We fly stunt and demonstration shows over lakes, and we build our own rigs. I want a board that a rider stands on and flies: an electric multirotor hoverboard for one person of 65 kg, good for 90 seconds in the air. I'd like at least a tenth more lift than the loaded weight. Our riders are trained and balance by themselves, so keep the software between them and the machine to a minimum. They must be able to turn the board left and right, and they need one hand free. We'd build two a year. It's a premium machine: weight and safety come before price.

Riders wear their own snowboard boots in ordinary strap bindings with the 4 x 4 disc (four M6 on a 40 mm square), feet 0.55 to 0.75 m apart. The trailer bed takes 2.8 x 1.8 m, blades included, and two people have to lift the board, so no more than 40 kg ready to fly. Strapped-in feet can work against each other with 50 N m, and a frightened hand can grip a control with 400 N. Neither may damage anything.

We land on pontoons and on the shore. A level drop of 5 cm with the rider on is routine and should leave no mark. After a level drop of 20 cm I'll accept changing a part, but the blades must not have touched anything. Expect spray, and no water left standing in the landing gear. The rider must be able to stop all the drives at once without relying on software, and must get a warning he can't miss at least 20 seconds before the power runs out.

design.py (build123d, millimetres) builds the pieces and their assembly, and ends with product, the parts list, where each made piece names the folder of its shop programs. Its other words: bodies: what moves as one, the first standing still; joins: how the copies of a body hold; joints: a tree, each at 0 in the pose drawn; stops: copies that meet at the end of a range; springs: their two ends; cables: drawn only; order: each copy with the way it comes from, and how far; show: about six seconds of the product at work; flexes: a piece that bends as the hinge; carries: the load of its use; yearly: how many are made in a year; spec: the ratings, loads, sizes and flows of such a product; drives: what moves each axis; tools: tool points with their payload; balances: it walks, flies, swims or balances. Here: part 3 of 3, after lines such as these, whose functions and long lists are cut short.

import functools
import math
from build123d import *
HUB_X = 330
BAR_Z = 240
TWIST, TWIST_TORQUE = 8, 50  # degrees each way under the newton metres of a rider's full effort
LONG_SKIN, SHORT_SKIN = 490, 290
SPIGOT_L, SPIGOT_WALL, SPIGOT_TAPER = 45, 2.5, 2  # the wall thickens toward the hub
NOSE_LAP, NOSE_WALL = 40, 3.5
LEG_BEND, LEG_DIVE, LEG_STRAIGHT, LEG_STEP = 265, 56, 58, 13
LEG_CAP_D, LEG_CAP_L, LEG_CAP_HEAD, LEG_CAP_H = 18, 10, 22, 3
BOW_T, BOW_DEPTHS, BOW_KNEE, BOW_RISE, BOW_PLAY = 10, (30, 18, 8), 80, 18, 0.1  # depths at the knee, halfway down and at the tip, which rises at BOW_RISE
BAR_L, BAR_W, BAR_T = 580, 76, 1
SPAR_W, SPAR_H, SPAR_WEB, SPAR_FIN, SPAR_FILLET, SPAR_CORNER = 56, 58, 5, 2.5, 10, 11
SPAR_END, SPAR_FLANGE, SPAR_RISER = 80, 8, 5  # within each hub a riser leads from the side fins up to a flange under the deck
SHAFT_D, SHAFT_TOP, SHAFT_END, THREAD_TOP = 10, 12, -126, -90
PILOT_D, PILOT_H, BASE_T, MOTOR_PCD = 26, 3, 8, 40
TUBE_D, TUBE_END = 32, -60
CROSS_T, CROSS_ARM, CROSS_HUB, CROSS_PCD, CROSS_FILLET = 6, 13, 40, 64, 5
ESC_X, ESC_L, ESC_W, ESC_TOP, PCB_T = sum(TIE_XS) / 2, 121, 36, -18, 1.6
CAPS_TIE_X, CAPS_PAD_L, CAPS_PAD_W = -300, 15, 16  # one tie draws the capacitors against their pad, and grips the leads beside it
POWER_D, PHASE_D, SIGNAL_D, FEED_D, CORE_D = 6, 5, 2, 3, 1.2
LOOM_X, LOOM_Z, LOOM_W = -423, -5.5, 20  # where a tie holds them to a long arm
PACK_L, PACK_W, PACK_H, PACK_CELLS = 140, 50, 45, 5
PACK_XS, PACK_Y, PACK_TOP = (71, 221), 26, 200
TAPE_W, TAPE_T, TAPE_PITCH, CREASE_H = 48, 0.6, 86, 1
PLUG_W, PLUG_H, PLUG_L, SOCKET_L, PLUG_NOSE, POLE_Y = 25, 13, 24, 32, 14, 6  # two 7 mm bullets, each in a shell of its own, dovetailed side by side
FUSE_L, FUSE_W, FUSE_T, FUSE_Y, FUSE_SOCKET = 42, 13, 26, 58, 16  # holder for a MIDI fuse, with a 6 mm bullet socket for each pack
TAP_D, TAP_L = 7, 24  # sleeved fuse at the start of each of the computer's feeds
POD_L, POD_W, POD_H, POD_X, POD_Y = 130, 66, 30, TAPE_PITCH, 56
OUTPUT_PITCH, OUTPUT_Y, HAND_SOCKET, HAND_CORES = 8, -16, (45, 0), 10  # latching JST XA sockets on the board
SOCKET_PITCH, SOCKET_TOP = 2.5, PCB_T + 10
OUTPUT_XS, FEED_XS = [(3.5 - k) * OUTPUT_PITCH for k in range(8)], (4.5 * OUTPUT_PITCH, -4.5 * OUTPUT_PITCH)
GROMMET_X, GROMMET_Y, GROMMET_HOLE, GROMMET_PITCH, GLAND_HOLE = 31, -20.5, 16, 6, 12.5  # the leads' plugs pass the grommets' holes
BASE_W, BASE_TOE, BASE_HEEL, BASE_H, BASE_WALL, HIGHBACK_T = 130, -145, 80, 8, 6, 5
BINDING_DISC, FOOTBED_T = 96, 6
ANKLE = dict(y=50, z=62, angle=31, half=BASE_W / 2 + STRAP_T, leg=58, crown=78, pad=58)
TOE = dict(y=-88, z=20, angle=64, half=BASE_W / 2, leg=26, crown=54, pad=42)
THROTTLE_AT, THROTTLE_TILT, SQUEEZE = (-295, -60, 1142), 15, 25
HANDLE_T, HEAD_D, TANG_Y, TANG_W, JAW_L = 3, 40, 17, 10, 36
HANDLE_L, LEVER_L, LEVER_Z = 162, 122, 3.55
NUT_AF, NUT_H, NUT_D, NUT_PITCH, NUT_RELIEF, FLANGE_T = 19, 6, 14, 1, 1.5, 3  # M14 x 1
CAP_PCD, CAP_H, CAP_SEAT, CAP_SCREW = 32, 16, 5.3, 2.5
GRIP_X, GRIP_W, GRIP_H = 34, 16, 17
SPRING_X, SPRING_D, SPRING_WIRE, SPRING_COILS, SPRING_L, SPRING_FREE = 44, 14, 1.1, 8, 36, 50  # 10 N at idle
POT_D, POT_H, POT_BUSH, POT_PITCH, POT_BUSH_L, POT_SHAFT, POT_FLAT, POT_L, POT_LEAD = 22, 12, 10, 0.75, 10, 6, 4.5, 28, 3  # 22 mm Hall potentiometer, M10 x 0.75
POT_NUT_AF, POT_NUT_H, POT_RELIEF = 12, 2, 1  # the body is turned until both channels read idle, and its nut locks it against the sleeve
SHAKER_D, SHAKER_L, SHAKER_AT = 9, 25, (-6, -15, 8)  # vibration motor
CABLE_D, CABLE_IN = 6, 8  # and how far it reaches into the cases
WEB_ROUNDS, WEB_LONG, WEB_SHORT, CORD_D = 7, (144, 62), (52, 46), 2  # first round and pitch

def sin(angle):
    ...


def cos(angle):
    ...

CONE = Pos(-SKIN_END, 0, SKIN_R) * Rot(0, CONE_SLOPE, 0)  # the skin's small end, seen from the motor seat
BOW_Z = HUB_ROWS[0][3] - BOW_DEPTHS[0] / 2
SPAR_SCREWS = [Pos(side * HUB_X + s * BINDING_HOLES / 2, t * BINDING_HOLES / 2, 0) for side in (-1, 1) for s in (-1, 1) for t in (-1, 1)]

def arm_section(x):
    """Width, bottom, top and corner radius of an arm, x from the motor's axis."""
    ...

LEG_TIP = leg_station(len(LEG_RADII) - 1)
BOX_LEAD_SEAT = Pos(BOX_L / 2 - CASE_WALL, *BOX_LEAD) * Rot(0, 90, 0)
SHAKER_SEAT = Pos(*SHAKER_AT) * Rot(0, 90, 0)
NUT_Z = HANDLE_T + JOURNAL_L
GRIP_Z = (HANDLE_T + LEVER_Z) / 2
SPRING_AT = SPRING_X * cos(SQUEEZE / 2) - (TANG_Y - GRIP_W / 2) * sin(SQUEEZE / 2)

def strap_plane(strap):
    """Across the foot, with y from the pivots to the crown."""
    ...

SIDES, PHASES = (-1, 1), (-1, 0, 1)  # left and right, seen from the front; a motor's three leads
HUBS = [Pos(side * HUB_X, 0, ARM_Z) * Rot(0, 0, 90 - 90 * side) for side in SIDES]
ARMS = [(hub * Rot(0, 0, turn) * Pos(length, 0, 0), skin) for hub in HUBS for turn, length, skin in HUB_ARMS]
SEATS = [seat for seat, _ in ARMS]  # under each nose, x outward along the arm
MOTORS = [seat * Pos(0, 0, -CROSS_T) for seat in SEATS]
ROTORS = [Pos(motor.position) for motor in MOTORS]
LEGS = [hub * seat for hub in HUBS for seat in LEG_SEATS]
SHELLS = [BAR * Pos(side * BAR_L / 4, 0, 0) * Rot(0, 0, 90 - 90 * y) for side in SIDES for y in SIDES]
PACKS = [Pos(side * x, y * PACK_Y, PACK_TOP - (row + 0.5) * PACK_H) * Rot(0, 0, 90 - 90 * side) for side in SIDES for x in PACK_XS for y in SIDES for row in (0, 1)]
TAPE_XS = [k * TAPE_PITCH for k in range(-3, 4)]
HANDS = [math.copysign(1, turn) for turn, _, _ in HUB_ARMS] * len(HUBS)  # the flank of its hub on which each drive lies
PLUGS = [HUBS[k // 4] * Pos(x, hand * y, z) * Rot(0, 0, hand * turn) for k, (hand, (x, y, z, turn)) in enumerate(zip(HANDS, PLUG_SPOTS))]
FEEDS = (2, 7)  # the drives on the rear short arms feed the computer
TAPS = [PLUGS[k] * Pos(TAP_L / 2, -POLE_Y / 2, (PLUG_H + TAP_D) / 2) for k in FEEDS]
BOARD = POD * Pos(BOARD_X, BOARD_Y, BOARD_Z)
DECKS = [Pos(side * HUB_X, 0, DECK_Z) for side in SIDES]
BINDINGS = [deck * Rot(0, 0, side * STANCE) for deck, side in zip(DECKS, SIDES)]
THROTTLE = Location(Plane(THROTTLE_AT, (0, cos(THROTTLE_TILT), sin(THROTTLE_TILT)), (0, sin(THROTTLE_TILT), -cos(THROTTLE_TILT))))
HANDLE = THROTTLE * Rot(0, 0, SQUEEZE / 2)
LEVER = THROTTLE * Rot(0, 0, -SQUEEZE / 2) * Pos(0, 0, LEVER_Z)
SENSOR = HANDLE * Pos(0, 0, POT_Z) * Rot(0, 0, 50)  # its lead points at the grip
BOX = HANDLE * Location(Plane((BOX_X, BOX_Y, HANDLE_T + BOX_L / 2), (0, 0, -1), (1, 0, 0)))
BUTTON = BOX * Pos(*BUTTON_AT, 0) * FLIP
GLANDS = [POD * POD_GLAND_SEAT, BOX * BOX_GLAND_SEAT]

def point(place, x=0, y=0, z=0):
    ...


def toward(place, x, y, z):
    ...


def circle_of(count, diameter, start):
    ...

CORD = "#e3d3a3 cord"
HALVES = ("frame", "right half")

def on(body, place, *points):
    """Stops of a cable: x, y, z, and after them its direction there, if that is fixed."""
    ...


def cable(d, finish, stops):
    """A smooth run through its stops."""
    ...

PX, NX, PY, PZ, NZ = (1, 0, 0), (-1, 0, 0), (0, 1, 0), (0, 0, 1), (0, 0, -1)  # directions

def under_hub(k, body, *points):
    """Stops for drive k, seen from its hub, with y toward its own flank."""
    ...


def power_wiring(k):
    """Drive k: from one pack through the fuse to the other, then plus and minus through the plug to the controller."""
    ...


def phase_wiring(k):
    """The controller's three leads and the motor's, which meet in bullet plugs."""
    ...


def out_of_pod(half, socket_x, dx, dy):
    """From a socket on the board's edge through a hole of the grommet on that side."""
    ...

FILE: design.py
def signal_wiring(k):
    """From the computer's output k through a grommet, along the bar and under the arm to the controller."""
    half, arm = divmod(k, 4)
    body, (seat, skin), side = HALVES[half], ARMS[k], SIDES[half]
    dx, dy = SIDES[arm % 2], SIDES[arm // 2]
    stops = out_of_pod(half, OUTPUT_XS[k], dx * GROMMET_PITCH / 2, dy * GROMMET_PITCH / 2)
    stops += on("frame", Location(), *[(x, 23 + side * dx * 1.5, PACK_TOP + 7 + 1.5 * dy, side, 0, 0) for x in (POD_X + side * (GROMMET_X + 28), side * (HUB_X - 52))])
    if skin == LONG_SKIN:
        stops += under_hub(k, body, (-22, 8, -16), (0, 8, BOW_Z - BOW_DEPTHS[0] / 2 - 4, *PX), (50, 14, -24))
        stops += on(body, seat, (-500, 0, LOOM_Z + 1, *PX), (LOOM_X, 0, LOOM_Z, *PX))
    else:
        stops += under_hub(k, body, (-35, 19, -9), (-21, 44, -11), (-36, 80, -6), (-28, 135, -6))
    stops += on(body, seat, *[(CAPS_TIE_X + end * CAPS_PAD_L / 2, HANDS[k] * (CAPS_PAD_W + SIGNAL_D) / 2, -8, *PX) for end in SIDES])
    return [cable(SIGNAL_D, "black PVC", stops + on(body, seat, (ESC_X - ESC_L / 2, 0, ESC_TOP - 1, *PX)))]


def feed_wiring(half):
    """Two cores from the back of a drive's socket to the tap fuse on top of it, and a twin lead from there to the board."""
    k, body, side, tap = FEEDS[half], HALVES[half], SIDES[half], TAPS[half]
    runs = []
    for pole, colour in zip(SIDES, ("red PVC", "black PVC")):
        start = on(body, PLUGS[k], (SOCKET_L, HANDS[k] * pole * POLE_Y, (POWER_D + CORE_D) / 2, *PX), (SOCKET_L + 5, HANDS[k] * pole * POLE_Y / 2, PLUG_H - 4, *PZ))
        runs.append(cable(CORE_D, colour, start + on(body, tap, (TAP_L / 2 + 7, HANDS[k] * pole, 3, *NX), (TAP_L / 2, HANDS[k] * pole, 0, -1, 0, -0.3))))
    stops = out_of_pod(half, FEED_XS[half], 0, 0)
    stops += on("frame", Location(), *[(x, 37, PACK_TOP + 15, side, 0, 0) for x in (POD_X + side * (GROMMET_X + 16), side * (HUB_X - 56))])
    stops += under_hub(k, body, (-42, 54, 3, *PY)) + on(body, tap, (-TAP_L / 2, 0, 0, *PX))
    return runs + [cable(FEED_D, "black PVC", stops)]


def hand_wiring():
    """Potentiometer, stop button and vibration motor to the cable's cores, and those cores to the board."""
    pod, box = GLANDS
    stops = on("frame", SENSOR, (POT_D / 2 + 3, 0, -POT_H / 2, *PX)) + on("frame", HANDLE, *[(x, TANG_Y, -POT_LEAD / 2 - 0.3, *PX) for x in (GRIP_X, LEVER_L)])
    stops += on("frame", BOX * BOX_LEAD_SEAT, (4, 10, 20, -0.6, -1, 0), (0, 0, 7, *NZ), (0, 0, -5, *NZ)) + on("frame", box, (0, 0, -24), (0, 0, -CABLE_IN, *PZ))
    runs = [cable(POT_LEAD, "black PVC", stops)]
    for k in SIDES:
        runs.append(cable(CORE_D, "yellow PVC", on("frame", BUTTON, (2.5 * k, 1, -22)) + on("frame", box, (k, 2, -22), (k, 2, -CABLE_IN, *PZ))))
        runs.append(cable(CORE_D, "blue PVC", on("frame", BOX * SHAKER_SEAT, (1.5 * k, 0, -SHAKER_L / 2, *NZ)) + on("frame", box, (-k, -2, -CABLE_IN, *PZ))))
    for k, colour in enumerate(("red", "white", "black", "red", "white", "black", "yellow", "yellow", "blue", "blue")):
        lane = k - (HAND_CORES - 1) / 2
        x, y = HAND_SOCKET[0], HAND_SOCKET[1] + SOCKET_PITCH * lane
        runs.append(cable(CORE_D, f"{colour} PVC", on("frame", pod, (k % 2 - 0.5, 0.45 * lane, -CABLE_IN, *NZ)) + on("frame", BOARD, (x + 6, y, 15), (x, y, SOCKET_TOP, -1, 0, -1))))
    return runs


def hitch(x):
    """One turn of cord round the arm."""
    width, low, high, r = arm_section(x)
    reach = r + CORD_D / 2 + 0.2
    return [(x, math.copysign(width / 2 - r, cos(a)) + reach * cos(a), (low + r if sin(a) < 0 else high - r) + reach * sin(a), 0, -sin(a), cos(a)) for a in range(15, 376, 30)]


def web_cords():
    """Rounds of aramid cord, hitched round each arm and stretched to the next."""
    cords, round_the_craft = [], (2, 0, 1, 3, 6, 4, 5, 7)
    for count in range(WEB_ROUNDS):
        ends = []
        for k in round_the_craft:
            seat, skin = ARMS[k]
            first, pitch = WEB_LONG if skin == LONG_SKIN else WEB_SHORT
            turn = hitch(-first - count * pitch)
            cords.append(cable(CORD_D, CORD, on(HALVES[k // 4], seat, *turn)))
            ends.append(on(HALVES[k // 4], seat, turn[5][:3], turn[0][:3]))
        cords += [cable(CORD_D, CORD, [leave, arrive]) for (_, leave), (arrive, _) in zip(ends, ends[1:] + ends[:1])]
    return cords


# ---------------------------------------------------------------- Product

def made(name, material, finish, **more):
    return {name: {"folder": name.lower().replace(" ", "_"), "material": material, "finish": finish, **more}}


def bought(name, what, material=None, finish=None, grams=None, **more):
    return {name: {key: value for key, value in dict(bought=what, material=material, finish=finish, grams=grams, **more).items() if value is not None}}


def thread(d, pitch, start, end, male=False):
    return {"male": male, "d": d, "pitch": pitch, "from": list(start), "to": list(end)}


def tapped(spots, d, pitch, top, depth):
    return [thread(d, pitch, point(spot, z=top), point(spot, z=top - depth)) for spot in spots]


def copies(name, k, each=1):
    """The copies of a piece that belong to station k."""
    return [f"{name}-{k * each + n + 1}" for n in range(each)]


def every(name, count):
    return copies(name, 0, count)


def put(names, way, travel):
    return {"put": names, "from": list(way), "travel": travel}


def steer(names, *moves):
    """A way in with a corner, told from the piece's place outward."""
    return {"put": names, "path": [list(move) for move in moves]}


CARBON, ALLOY, SPRING_ALLOY, RUSTLESS = "#1d1f21", "aluminium 6061-T6", "aluminium 7075-T6", "stainless steel"
MOTOR = "brushless outrunner motor 7026, 190 KV, 42 V, 4 kW, shaft 10, 24 slots, 28 poles, magnets N42SH"
CONTROLLER = "brushless speed controller 12S 50 V 150 A, potted, opto-isolated pulse input and telemetry output, low-voltage cut-off"
PACK = "lithium polymer battery pack 5S 18.5 V 5 Ah 65C, side leads with bullets, balance plug"
BINDING, BOOT, STRAP = "snowboard strap binding, 4 x 4 disc", "snowboard boot", "wrist strap with buckle and cord leash"

POT = "contactless Hall potentiometer 5 V, two independent outputs 0.5 to 4.5 V over 30 degrees, IP67, 22 mm body, M10 bush, 6 mm D shaft"
PLUG = "anti-spark plug pair, two 7 mm bullets in dovetailed single shells, 150 A"
GLAND, STOP = "nylon cable gland M12 x 1.5 for 6 mm cable, IP68", "latching push button switch M12, normally closed, 2 A, IP65"
STATOR_PARTS = ("Motor base", "Motor stator", "Motor windings", "Motor bearing 6000 outer ring", "Motor bearing 6900 outer ring")
ROTOR_PARTS = ("Motor shaft", "Motor bearing 6000 inner ring", "Motor bearing 6900 inner ring", "Motor circlip", "Motor collar",
               "Motor magnets", "Motor can", "Motor ring", "Motor bell")
RIDER_KG, THRUST = 65, 150  # and the newtons that each rotor lifts at 6000 rpm
DRIVES = range(len(ARMS))
FRONT = [rotor.position.Y < 0 for rotor in ROTORS]
PROPS = [f"{'Front' if front else 'Rear'} propeller-{FRONT[:k + 1].count(front)}" for k, front in enumerate(FRONT)]
KINDS = [("Long" if skin == LONG_SKIN else "Short", k // 4 * 2 + k % 2) for k, (_, skin) in enumerate(ARMS)]
SKINS = [f"{kind} arm skin-{n + 1}" for kind, n in KINDS]
TAPES, GROMMETS, COVERS = every("Tape band", len(TAPE_XS)), every("Pod grommet", 2), every("Bar shell", 4)
HIGHBACKS, BOOTS = ("Left highback-1", "Right highback-1"), ("Left boot-1", "Right boot-1")
STRAP_THREADS = [thread(5, 0.8, (s * BASE_W / 2, strap["y"], strap["z"]), (s * (BASE_W / 2 - BASE_WALL), strap["y"], strap["z"])) for strap in (ANKLE, TOE) for s in SIDES]
UP, DOWN = Vector(0, 0, 1), Vector(0, 0, -1)


def rotor_copies(k):
    return [f"{name}-{k + 1}" for name in (*ROTOR_PARTS, "Drive disc", "Propeller washer", "Propeller nut")] + copies("Drive pin", k, 2) + [PROPS[k]]


def half_copies(half):
    names = [f"{name}-{half + 1}" for name in ("Hub", "Leg bow", "Tap fuse", "Binding base", "Binding disc", "Footbed", "Heel cup", "Ankle strap", "Toe strap", "Boot sole")]
    names += [HIGHBACKS[half], BOOTS[half]]
    for name, each in (("Leg", 2), ("Leg cap", 2), ("Bow bolt", 2), ("Bow washer", 4), ("Bow nut", 2), ("Loom tie", 2),
                       ("Ratchet", 2), ("Binding screw", 4), ("Ankle screw", 2), ("Toe screw", 2)):
        names += copies(name, half, each)
    for k in DRIVES[4 * half:4 * half + 4]:
        single = (*STATOR_PARTS, "Arm nose", "Cross mount", "Speed controller board", "Speed controller heat sink", "Capacitor pack",
                  "Capacitor pad", "Capacitor tie", "Inner tie", "Outer tie", "Phase tie", "Power socket", "Power plug")
        names += [SKINS[k], *(f"{name}-{k + 1}" for name in single), *copies("Controller pad", k, 2), *copies("Bullet plug", k, 3)]
        names += [copy for name in ("Motor screw", "Mount sleeve", "Mount washer", "Mount screw") for copy in copies(name, k, 4)]
    return names


def joins():
    found = [[cover, "Bar spar-1", "glue"] for cover in COVERS]  # with an elastic glue
    for half in (0, 1):
        found += [[f"Hub-{half + 1}", "Bar spar-1", "glue"], [f"Tap fuse-{half + 1}", f"Power socket-{FEEDS[half] + 1}", "glue"]]
        for leg, cap in zip(copies("Leg", half, 2), copies("Leg cap", half, 2)):
            found += [[leg, f"Leg bow-{half + 1}", "glue"], [cap, leg, "glue"]]
    for k in DRIVES:
        n, hub, skin, board = k + 1, f"Hub-{k // 4 + 1}", SKINS[k], f"Speed controller board-{k + 1}"
        found += [[skin, hub, "glue"], [f"Arm nose-{n}", skin, "glue"], [f"Phase tie-{n}", f"Arm nose-{n}", "tie"]]
        found += [[pin, f"Drive disc-{n}", "press"] for pin in copies("Drive pin", k, 2)]
        found += [[pad, other, "glue"] for pad in copies("Controller pad", k, 2) for other in (skin, board)]
        found += [[f"{tie} tie-{n}", other, "tie"] for tie in ("Inner", "Outer") for other in (skin, board)]
        found += [[f"Capacitor pack-{n}", board, "solder"], [f"Capacitor pad-{n}", skin, "glue"]]
        found += [[f"Capacitor tie-{n}", other, "tie"] for other in (skin, f"Capacitor pack-{n}")]
    found += [[tie, skin, "tie"] for tie, skin in zip(every("Loom tie", 4), every("Long arm skin", 4))]
    found += [[pad, cover, "glue"] for half in (0, 1) for pad in copies("Pack pad", half, 2) for cover in copies("Bar shell", half, 2)]
    for tape, x in zip(TAPES, TAPE_XS):  # the tape holds by its loop more than by its adhesive
        found += [[tape, cover, "glue"] for cover, place in zip(COVERS, SHELLS) if place.position.X * x >= 0]
        found += [[tape, f"Battery pack-{n + 1}", "glue"] for n, pack in enumerate(PACKS) if abs(pack.position.X - x) < PACK_L / 2 + TAPE_W / 4]
    found += [["Pod-1", "Bar shell-4", "glue"], ["Membrane-1", "Pod lid-1", "glue"], ["Lamp pipe-1", "Pod lid-1", "glue"]]
    found += [["Cable tie-1", "Bar shell-1", "tie"], ["Cable tie-1", "Throttle cable-1", "tie"]]
    found += [["Binding tie-1", "Binding base-1", "tie"], ["Binding tie-1", "Throttle cable-1", "tie"]]
    found += [[seal, "Throttle cable-1", "clamp"] for seal in every("Gland seal", 2)] + [[grommet, "Pod-1", "snap"] for grommet in GROMMETS]
    found += [["Box grommet-1", "Hand box-1", "snap"], ["Vibration motor-1", "Hand box-1", "glue"], ["Leash-1", "Hand box-1", "tie"]]
    found.append(["Cap insert-1", "Pivot cap-1", "press"])  # melted into its hole with an iron, where its knurl holds it
    found += [[pin, "Fixed handle-1", "press"] for pin in ("Stop pin-1", "Pivot sleeve-1")]
    return found + [["Grip-1", "Fixed handle-1", "glue"], ["Grip-2", "Lever-1", "glue"]]


def frame_order():
    """The hubs are bonded with the binding screws in as pins; the arms, with their eight motor seats clamped on one flat table."""
    steps = [{"put": ["Bar spar-1"]}, *(put(COVERS[k::2], (0, y, 0), 40) for k, y in enumerate(SIDES))]
    steps += [put([f"Hub-{half + 1}"], toward(hub, 1, 0, 0), SPAR_END + 10) for half, hub in enumerate(HUBS)]
    for k, (seat, skin) in enumerate(ARMS):
        out = toward(seat * CONE, 1, 0, 0)
        steps += [{"group": f"arm {k + 1}", "steps": [{"put": [SKINS[k]]}, put([f"Arm nose-{k + 1}"], out, NOSE_LAP + 10)]}, put([f"@arm {k + 1}"], out, SPIGOT_L + 10)]
    for half, hub in enumerate(HUBS):
        skid, out, washers = [{"put": [f"Leg bow-{half + 1}"]}], toward(hub, 1, 0, 0), copies("Bow washer", half, 4)
        for k in (2 * half, 2 * half + 1):
            swing = {"at": point(LEGS[k], 0, LEG_BEND, -LEG_STRAIGHT), "axis": toward(LEGS[k], 1, 0, 0), "angle": 100}
            skid += [{**put([f"Leg-{k + 1}"], UP, 10), "turn": swing}, put([f"Leg cap-{k + 1}"], toward(LEGS[k] * LEG_TIP, 0, 0, -1), 2 * LEG_CAP_L)]
        steps += [{"group": f"skid {half + 1}", "steps": skid}, put([f"@skid {half + 1}"], DOWN, 60)]
        steps += [put(washers[::2], out, 15), put(copies("Bow bolt", half, 2), out, 55), put(washers[1::2], -out, 20), put(copies("Bow nut", half, 2), -out, 20)]
    return steps


def drive_order():
    steps = []
    for k in DRIVES:
        n = k + 1
        motor = [{"put": [f"{name}-{n}" for name in STATOR_PARTS + ROTOR_PARTS]}, put([f"Cross mount-{n}"], UP, 20), put(copies("Motor screw", k, 4), UP, 20)]
        controller = [{"put": [f"Speed controller board-{n}", f"Speed controller heat sink-{n}"]}, put([f"Capacitor pack-{n}"], DOWN, 20)]
        steps += [{"group": f"motor {n}", "steps": motor}, put([f"@motor {n}"], DOWN, 30), {"group": f"controller {n}", "steps": controller}]
    steps += [put(every("Mount sleeve", 32), UP, 20), put(every("Mount washer", 32), UP, 20), put(every("Mount screw", 32), UP, 30)]
    steps += [put(every("Controller pad", 16) + every("Capacitor pad", 8), DOWN, 20)]
    steps += [steer([f"@controller {k + 1}"], 10 * DOWN, toward(SEATS[k], 0, -100 * HANDS[k], 0)) for k in DRIVES]
    steps += [put(every("Bullet plug", 24), DOWN, 130)]
    return steps + [{"put": every("Inner tie", 8) + every("Outer tie", 8) + every("Capacitor tie", 8) + every("Loom tie", 4) + every("Phase tie", 8), "in_place": "tied"}]


def binding_order():
    steps = []
    for half, binding in enumerate(BINDINGS):
        n = half + 1
        steps += [put([f"Binding base-{n}", f"Heel cup-{n}", HIGHBACKS[half]], UP, 30), put([f"Binding disc-{n}"], UP, 90), put(copies("Binding screw", half, 4), UP, 90)]
        steps += [put([f"Footbed-{n}"], toward(binding, 0, -1, 0), 240), put([f"Boot sole-{n}", BOOTS[half]], toward(binding, 0, -1, 0), 300)]
        for name, strap, ratchet in zip(("Ankle", "Toe"), (ANKLE, TOE), copies("Ratchet", half, 2)):
            steps.append(put([f"{name} strap-{n}", ratchet], toward(binding, *strap_plane(strap).y_dir), 200))
        steps += [put([copies(name, half, 2)[k] for name in ("Ankle screw", "Toe screw")], toward(binding, side, 0, 0), 20) for k, side in enumerate(SIDES)]
    return steps


def power_order():
    rear = Vector(0, 1, 0)
    pod = [{"put": ["Pod-1"]}, put(GROMMETS, -rear, 10), put(["Gland-1", "Gland seal-1"], (-1, 0, 0), 15), put(["Gland nut-1"], (1, 0, 0), 8),
           put(["Computer board-1"], rear, 30), put(every("Board screw", 4), rear, 30), put(["Pod gasket-1"], rear, 10), put(["Pod lid-1"], rear, 10),
           put(every("Pod screw", 4), rear, 20), put(["Lamp pipe-1", "Membrane-1"], rear, 25)]
    steps = [put(every("Pack pad", 4), DOWN, 20)]
    steps += [put(every("Battery pack", 16)[k::4] + every("Balance plug", 16)[k::4], DOWN, 60) for k in (0, 2, 1, 3)]
    steps += [{"put": TAPES, "in_place": "wound"}, *(steer(every("Fuse", 8)[k::2], FUSE_SOCKET * side * rear, 100 * DOWN) for k, side in enumerate(SIDES))]
    steps += [put([f"Power socket-{k + 1}", f"Power plug-{k + 1}"], DOWN, 100) for k in DRIVES] + [put(every("Tap fuse", 2), UP, 10)]
    return steps + [{"group": "pod", "steps": pod}, put(["@pod"], rear, 30)]


def throttle_order():
    cap, tail, front = toward(THROTTLE, 0, 0, 1), toward(HANDLE, 1, 0, 0), toward(LEVER, -1, 0, 0)
    box = [{"put": ["Hand box-1"]}, put(["Stop button-1"], -tail, 30), put(["Button nut-1"], tail, 30), put(["Gland-2", "Gland seal-2"], cap, 15),
           steer(["Gland nut-2"], -8 * cap, 30 * tail), put(["Box grommet-1"], -cap, 10), put(["Vibration motor-1"], tail, 30),
           put(["Hand box gasket-1"], tail, 10), put(["Hand box lid-1"], tail, 10), put(every("Box screw", 4), tail, 20)]
    sensor = [{"put": ["Potentiometer body-1", "Potentiometer shaft-1"]}, put(["Potentiometer nut-1"], cap, 30)]
    knob = [{"put": ["Pivot cap-1"]}, put(["Cap insert-1"], front, 15)]
    hand = [{"put": ["Fixed handle-1"]}, put(["Stop pin-1"], cap, 10), put(["Pivot sleeve-1"], -cap, 20), put(["Grip-1"], tail, 140), put(["Pivot washer-1"], cap, 15),
            {"group": "lever", "steps": [{"put": ["Lever-1"]}, put(["Grip-2"], toward(LEVER, 1, 0, 0), 100)]}, put(["@lever"], cap, 30),
            put(["Pivot nut-1"], cap, 25), {"group": "sensor", "steps": sensor}, put(["@sensor"], -cap, 30),
            {"group": "cap", "steps": knob}, put(["@cap"], cap, 25), put(["Set screw-1"], front, 20),
            put(every("Cap screw", 2), cap, 25), put(["Throttle spring-1"], cap, 25),
            {"group": "hand box", "steps": box}, put(["@hand box"], cap, 20), put(every("Handle screw", 2), -cap, 20)]
    return [{"group": "throttle", "steps": hand}, put(["@throttle"], UP, 50), {"put": ["Throttle cable-1"], "in_place": "threaded"},
            {"put": ["Cable tie-1", "Binding tie-1"], "in_place": "tied"}, {"put": ["Wrist strap-1", "Leash-1"], "in_place": "tied"}]


def propeller_order():
    steps = []
    for k in DRIVES:
        steps += [{"group": f"disc {k + 1}", "steps": [{"put": [f"Drive disc-{k + 1}"]}, put(copies("Drive pin", k, 2), UP, 15)]}, put([f"@disc {k + 1}"], DOWN, 60)]
    return steps + [put(PROPS, DOWN, 55), put(every("Propeller washer", 8), DOWN, 40), put(every("Propeller nut", 8), DOWN, 35)]


def flight(turns, seconds, **moves):
    return {"move": {**{f"rotor {k + 1}": 360 * turns * (1 if FRONT[k] else -1) for k in DRIVES}, **moves}, "seconds": seconds, "steady": True}


product = {
    "name": "Stand-on octocopter hoverboard",
    "yearly": 2,  # hand-built prototypes
    "pieces": {
        **made("Bar spar", SPRING_ALLOY, "black anodised", threads=tapped(SPAR_SCREWS, 6, 1, SPAR_H / 2, SPAR_FLANGE)),
        **made("Bar shell", "PA12", f"{CARBON} plastic"),
        **made("Hub", "PA12", f"{CARBON} plastic"),
        **made("Leg bow", SPRING_ALLOY, "black anodised"),
        **made("Leg", "PA12", f"{CARBON} plastic"),
        **made("Leg cap", ALLOY, "aluminium"),
        **made("Long arm skin", ALLOY, f"{CARBON} paint"),
        **made("Short arm skin", ALLOY, f"{CARBON} paint"),
        **made("Arm nose", "PA12", f"{CARBON} plastic"),
        **made("Cross mount", "aluminium 7075-T6", "aluminium", threads=tapped(circle_of(4, CROSS_PCD, 45), 4, 0.7, 0, CROSS_T)),
        **made("Drive disc", ALLOY, "black anodised"),
        **made("Propeller washer", ALLOY, "#a98a55 anodised"),
        **made("Controller pad", "foam", "white foam"),
        **made("Capacitor pad", "foam", "black foam"),
        **made("Pack pad", "foam", "black foam"),
        **made("Pod", "PA12", "black plastic"),
        **made("Pod lid", "PA12", "black plastic"),
        **made("Pod gasket", "foam", "black foam"),
        **made("Computer board", "FR4", "green"),
        **made("Fixed handle", "stainless steel 304", "stainless steel"),
        **made("Lever", "stainless steel 304", "stainless steel", threads=tapped(circle_of(2, CAP_PCD, 90), CAP_SCREW, 0.45, HANDLE_T, HANDLE_T)),
        **made("Pivot sleeve", "brass C360", "brass", threads=[thread(POT_BUSH, POT_PITCH, (0, 0, -FLANGE_T), (0, 0, NUT_Z + NUT_H)),
                                                               thread(NUT_D, NUT_PITCH, (0, 0, NUT_Z + NUT_RELIEF), (0, 0, NUT_Z + NUT_H), male=True)]),
        **made("Pivot washer", "acetal (POM)", "white plastic"),
        **made("Pivot nut", "brass C360", "brass", threads=[thread(NUT_D, NUT_PITCH, (0, 0, 0), (0, 0, NUT_H))]),
        **made("Pivot cap", "PA12", "black plastic"),
        **made("Grip", "PA12", "#e0b020 plastic"),
        **made("Throttle spring", "stainless steel 304", "stainless steel"),
        **made("Hand box", "PA12", "black plastic"),
        **made("Hand box gasket", "foam", "black foam"),
        **made("Hand box lid", "PA12", "black plastic"),
        **bought("Motor base", MOTOR, "aluminium 7075", "black anodised", 113, threads=tapped(circle_of(4, MOTOR_PCD, 45), 4, 0.7, 0, BASE_T)),
        **bought("Motor stator", MOTOR, "electrical steel", "dark grey steel", 284),
        **bought("Motor windings", MOTOR, "copper", "copper", 150),
        **bought("Motor bearing 6000 outer ring", MOTOR, "bearing steel", "steel", 13),
        **bought("Motor bearing 6000 inner ring", MOTOR, "bearing steel", "steel", 6),
        **bought("Motor bearing 6900 outer ring", MOTOR, "bearing steel", "steel", 6),
        **bought("Motor bearing 6900 inner ring", MOTOR, "bearing steel", "steel", 3),
        **bought("Motor shaft", MOTOR, "hardened steel", "blackened steel", 86, threads=[thread(SHAFT_D, 1.5, (0, 0, THREAD_TOP), (0, 0, SHAFT_END), male=True)]),
        **bought("Motor circlip", MOTOR, "spring steel", "blackened steel", 0.4),
        **bought("Motor collar", MOTOR, "steel", "steel", 9),
        **bought("Motor magnets", MOTOR, "neodymium", "nickel", 76),
        **bought("Motor can", MOTOR, "steel", "black paint", 119),
        **bought("Motor ring", MOTOR, "aluminium", "aluminium", 28),
        **bought("Motor bell", MOTOR, "aluminium", "#232b2e anodised", 105),
        **bought("Front propeller", "carbon propeller 590 x 305, anticlockwise, bore 10", "carbon fibre", "#2a2a28 plastic", 140),
        **bought("Rear propeller", "carbon propeller 590 x 305, clockwise, bore 10", "carbon fibre", "#2a2a28 plastic", 140),
        **bought("Speed controller board", CONTROLLER, "FR4", "#3f4634 plastic", 70),
        **bought("Speed controller heat sink", CONTROLLER, "aluminium", "#b9b39a anodised", 31),
        **bought("Capacitor pack", "capacitor pack 4 x 470 uF 63 V, low ESR, copper leads", "copper", "#9c3f24 plastic", 38),
        **bought("Inner tie", "nylon cable tie, 4.8 wide, 250 long", "pa66", "white plastic", 1.7),
        **bought("Outer tie", "nylon cable tie, 4.8 wide, 250 long", "pa66", "white plastic", 1.7),
        **bought("Capacitor tie", "nylon cable tie, 4.8 wide, 300 long", "pa66", "black plastic", 2),
        **bought("Loom tie", "nylon cable tie, 4.8 wide, 250 long", "pa66", "black plastic", 1.7),
        **bought("Phase tie", "nylon cable tie, 4.8 wide, 160 long", "pa66", "black plastic", 1.1),
        **bought("Bullet plug", "bullet plug pair 6.5 mm, gold plated, 200 A, sleeved", "brass", "black plastic", 6),
        **bought("Lamp pipe", "light pipe 3 mm for a panel", "PC", "clear", 0.2),
        **bought("Cable tie", "nylon cable tie, 4.8 wide, 300 long", "pa66", "white plastic", 2),
        **bought("Binding tie", "nylon cable tie, 4.8 wide, 160 long", "pa66", "black plastic", 1.1),
        **bought("Battery pack", PACK, "lithium polymer", "#232558 plastic", 778),
        **bought("Balance plug", PACK, "nylon", "white plastic", 2),
        **bought("Fuse", "MIDI fuse 125 A 58 V, in a plug-on holder with two 6 mm bullet sockets", "nylon", "red plastic", 22),
        **bought("Tap fuse", "in-line fuse 1 A 63 V, sleeved, in a twin lead", "nylon", "black plastic", 1.5),
        **bought("Power socket", PLUG, "nylon", "red plastic", 11),
        **bought("Power plug", PLUG, "nylon", "red plastic", 11),
        **bought("Tape band", "cloth duct tape 48 mm", "fabric", "#c9ced2 plastic", 14),
        **bought("Pod grommet", "split rubber grommet for five leads, for a 16 mm hole in a 2 mm wall", "rubber", "black rubber", 1.5),
        **bought("Box grommet", "rubber grommet for a 3 mm lead, for a 6 mm hole in a 2 mm wall", "rubber", "black rubber", 0.3),
        **bought("Membrane", "self-adhesive breather vent 9 mm, water-repellent polyester mesh", "PET", "black plastic", 0.05),
        **bought("Gland", GLAND, "pa6", "black plastic", 4, threads=[thread(12, 1.5, (0, 0, 0), (0, 0, -7), male=True)]),
        **bought("Gland seal", GLAND, "rubber", "black rubber", 0.6),
        **bought("Gland nut", GLAND, "pa6", "black plastic", 1, threads=[thread(12, 1.5, (0, 0, 0), (0, 0, 5))]),
        **bought("Throttle cable", "screened control cable 10 x 0.14 mm2, 6 mm", "PVC", "#b3262a plastic", 80),
        **bought("Potentiometer body", POT, "aluminium", "black anodised", 14, threads=[thread(POT_BUSH, POT_PITCH, (0, 0, POT_RELIEF), (0, 0, POT_BUSH_L), male=True)]),
        **bought("Potentiometer shaft", POT, "stainless steel 304", "stainless steel", 5.6),
        **bought("Potentiometer nut", "thin panel nut M10x0.75, hexagon 12, 2 thick, brass", "brass", "nickel", 0.8, threads=[thread(POT_BUSH, POT_PITCH, (0, 0, 0), (0, 0, POT_NUT_H))]),
        **bought("Vibration motor", "vibration motor 3 V 0.07 A, encapsulated, 9 x 25", "PC", "black plastic", 5),
        **bought("Wrist strap", STRAP, "fabric", "black fabric", 10),
        **bought("Leash", STRAP, "nylon", "#d9a09a plastic", 0.5),
        **bought("Stop button", STOP, "stainless steel 304", "#2fa56a anodised", 6, threads=[thread(12, 0.75, (0, 0, 0), (0, 0, -12), male=True)]),
        **bought("Button nut", STOP, "nickel brass", "nickel", 1, threads=[thread(12, 0.75, (0, 0, 0), (0, 0, 3))]),
        **bought("Binding base", BINDING, "PA6-GF30", "black plastic", 260, threads=STRAP_THREADS),
        **bought("Binding disc", BINDING, "PA6-GF30", "black plastic", 55),
        **bought("Footbed", BINDING, "EVA", "#2c3332 plastic", 35),
        **bought("Heel cup", BINDING, "aluminium", "aluminium", 62),
        **bought("Left highback", BINDING, "PA6", "black plastic", 170),
        **bought("Right highback", BINDING, "PA6", "black plastic", 170),
        **bought("Ankle strap", BINDING, "TPU", "#1a1c1d plastic", 85),
        **bought("Toe strap", BINDING, "TPU", "#1a1c1d plastic", 50),
        **bought("Ratchet", BINDING, "aluminium", "dark grey anodised", 25),
        **bought("Boot sole", BOOT, "rubber", "#454a48 rubber", 250, prop=True),
        **bought("Left boot", BOOT, "foam", "#26292c rubber", 650, prop=True),
        **bought("Right boot", BOOT, "foam", "#26292c rubber", 650, prop=True),
        **bought("Mount sleeve", "spacer sleeve 6 x 4.3 x 14", "stainless steel 304", "stainless steel", 1.5),
        **bought("Bow bolt", "ISO4762 M6x45", finish=RUSTLESS),
        **bought("Bow washer", "ISO7089 M6", finish=RUSTLESS),
        **bought("Bow nut", "ISO7040 M6", finish=RUSTLESS),
        **bought("Motor screw", "ISO10642 M4x12", finish=RUSTLESS),
        **bought("Mount screw", "ISO4762 M4x20", finish=RUSTLESS),
        **bought("Mount washer", "ISO7089 M4", finish=RUSTLESS),
        **bought("Drive pin", "ISO2338 3x14", finish=RUSTLESS),
        **bought("Propeller nut", "ISO7040 M10"),
        **bought("Binding screw", "ISO10642 M6x25", finish=RUSTLESS),
        **bought("Ankle screw", "ISO7380 M5x12", finish=RUSTLESS),
        **bought("Toe screw", "ISO7380 M5x8", finish=RUSTLESS),
        **bought("Stop pin", "ISO2338 4x6", finish=RUSTLESS),
        **bought("Cap screw", "ISO4762 M2.5x8", finish=RUSTLESS),
        **bought("Cap insert", "INSERT M3x6"),
        **bought("Set screw", "ISO4026 M3x10", finish=RUSTLESS),
        **bought("Board screw", "TAPPING 2.9x9.5"),
        **bought("Pod screw", "TAPPING 2.9x13", finish=RUSTLESS),
        **bought("Box screw", "TAPPING 2.9x13", finish=RUSTLESS),
        **bought("Handle screw", "TAPPING 2.9x9.5", finish=RUSTLESS),
    },
    "bodies": {
        "frame": ["Bar spar-1", *half_copies(0)],  # also the throttle, which the rider's hand carries on its limp cable
        "right half": half_copies(1),
        **{f"rotor {k + 1}": rotor_copies(k) for k in DRIVES},
        "lever": ["Lever-1", "Grip-2", "Pivot cap-1", "Cap insert-1", "Set screw-1", "Potentiometer shaft-1", *every("Cap screw", 2)],
    },
    "joins": joins(),
    "joints": [
        # The spar twists evenly from hub to hub and has no stop, as it would take 200 N m to set it;
        {"name": "twist", "type": "hinge", "on": "frame", "moves": "right half", "at": [BAR_L / 2, 0, BAR_Z], "axis": [1, 0, 0],
         "range": [-TWIST, TWIST], "flexes": "Bar spar-1"},
        *[{"name": f"rotor {k + 1}", "type": "hinge", "on": HALVES[k // 4], "moves": f"rotor {k + 1}", "at": point(MOTORS[k], z=TUBE_END / 2), "axis": [0, 0, 1]} for k in DRIVES],
        {"name": "throttle", "type": "hinge", "on": "frame", "moves": "lever", "at": LEVER.position, "axis": toward(THROTTLE, 0, 0, 1), "range": [0, SQUEEZE]},
    ],
    "stops": [{"joint": "throttle", "at": 0, "between": ["Lever-1", "Stop pin-1"]}, {"joint": "throttle", "at": SQUEEZE, "between": ["Grip-2", "Grip-1"]}],
    "springs": [{"copy": "Throttle spring-1", "from": ["frame", point(THROTTLE, SPRING_AT, SPRING_L / 2, GRIP_Z)], "to": ["lever", point(THROTTLE, SPRING_AT, -SPRING_L / 2, GRIP_Z)]}],
    "drives": [{"joint": f"rotor {k + 1}", "by": [f"Motor windings-{k + 1}", f"Motor magnets-{k + 1}"], "rated": 6.4, "peak": 7.5, "speed": 36000, "brake": False} for k in DRIVES],
    "balances": True,
    "tools": [{"on": bed, "at": point(deck, z=BASE_H + FOOTBED_T), "payload_kg": RIDER_KG / 2} for bed, deck in zip(every("Footbed", 2), DECKS)],
    "carries": [{"on": every("Footbed", 2), "newtons": 9.81 * RIDER_KG}],
    # Drive rails, eight alike: two 5S packs in series through a 125 A fuse, 37 V (42 V full), 80 A in hover and 110 A at full thrust. 8 AWG leads (6) run
    #   through a 150 A anti-spark plug at the hub to that drive's 150 A controller; three 10 AWG leads (5) go on through bullet plugs to the motor.
    #   The packs have no protection board: the fuse guards against a short, the computer against deep discharge, the charger the rest.
    #   There is no brake and no encoder: the controller commutates from back EMF and brakes electrically.
    # Logic rails: two feeds of 42 V, 0.02 A, each tapped behind the plug of one rear short drive, through a 1 A fuse and a twin lead (3), to a 5 V
    #   converter of its own. Either runs the computer; with the eight plugs pulled, nothing draws on a pack.
    # Potentiometer: two channels, each with its own converter and three cores of the red cable; 3.3 V, or 680 counts, from idle to full thrust.
    #   A broken core puts a channel outside 0.5 to 4.5 V, and the other takes over; if two sound ones differ, the lower counts. It arms only at idle.
    # Stop button: its loop, two cores, enables the gate through which all eight pulses pass; opened, it stops every drive without the processor.
    # Signals: one three-core lead (2) between the board and each controller, for pulse, telemetry and their ground.
    # Alarm: the computer reads each rail's voltage and charge by telemetry. When the weakest has 30 s left, the vibration motor (3 V, 0.07 A, two cores)
    #   shakes the hand; at 10 s all eight drives are eased down together. The controllers' own cut-offs are set to 2.5 V a cell, far below that, so that none stops alone.
    "cables": [*(run for k in DRIVES for run in power_wiring(k) + phase_wiring(k) + signal_wiring(k)), *feed_wiring(0), *feed_wiring(1), *hand_wiring(), *web_cords()],
    "order": frame_order() + drive_order() + power_order() + binding_order() + throttle_order() + propeller_order(),
    "show": [flight(1, 1.2, throttle=8), flight(4, 1.4, throttle=SQUEEZE), flight(7, 1.2, twist=TWIST), flight(10, 1.2, twist=-TWIST), flight(11, 1.2, twist=0, throttle=0)],
    "spec": {
        "grams": 28000,
        "volts": 42, "watts": 32000, "run_hours": 0.025,
        "loads": [*({"on": f"Arm nose-{k + 1}", "newtons": THRUST, "way": UP, "at": SEATS[k].position} for k in DRIVES),
                  {"joint": "throttle", "newtons": 400}, {"joint": "twist", "newton_metres": TWIST_TORQUE}],
    },
}
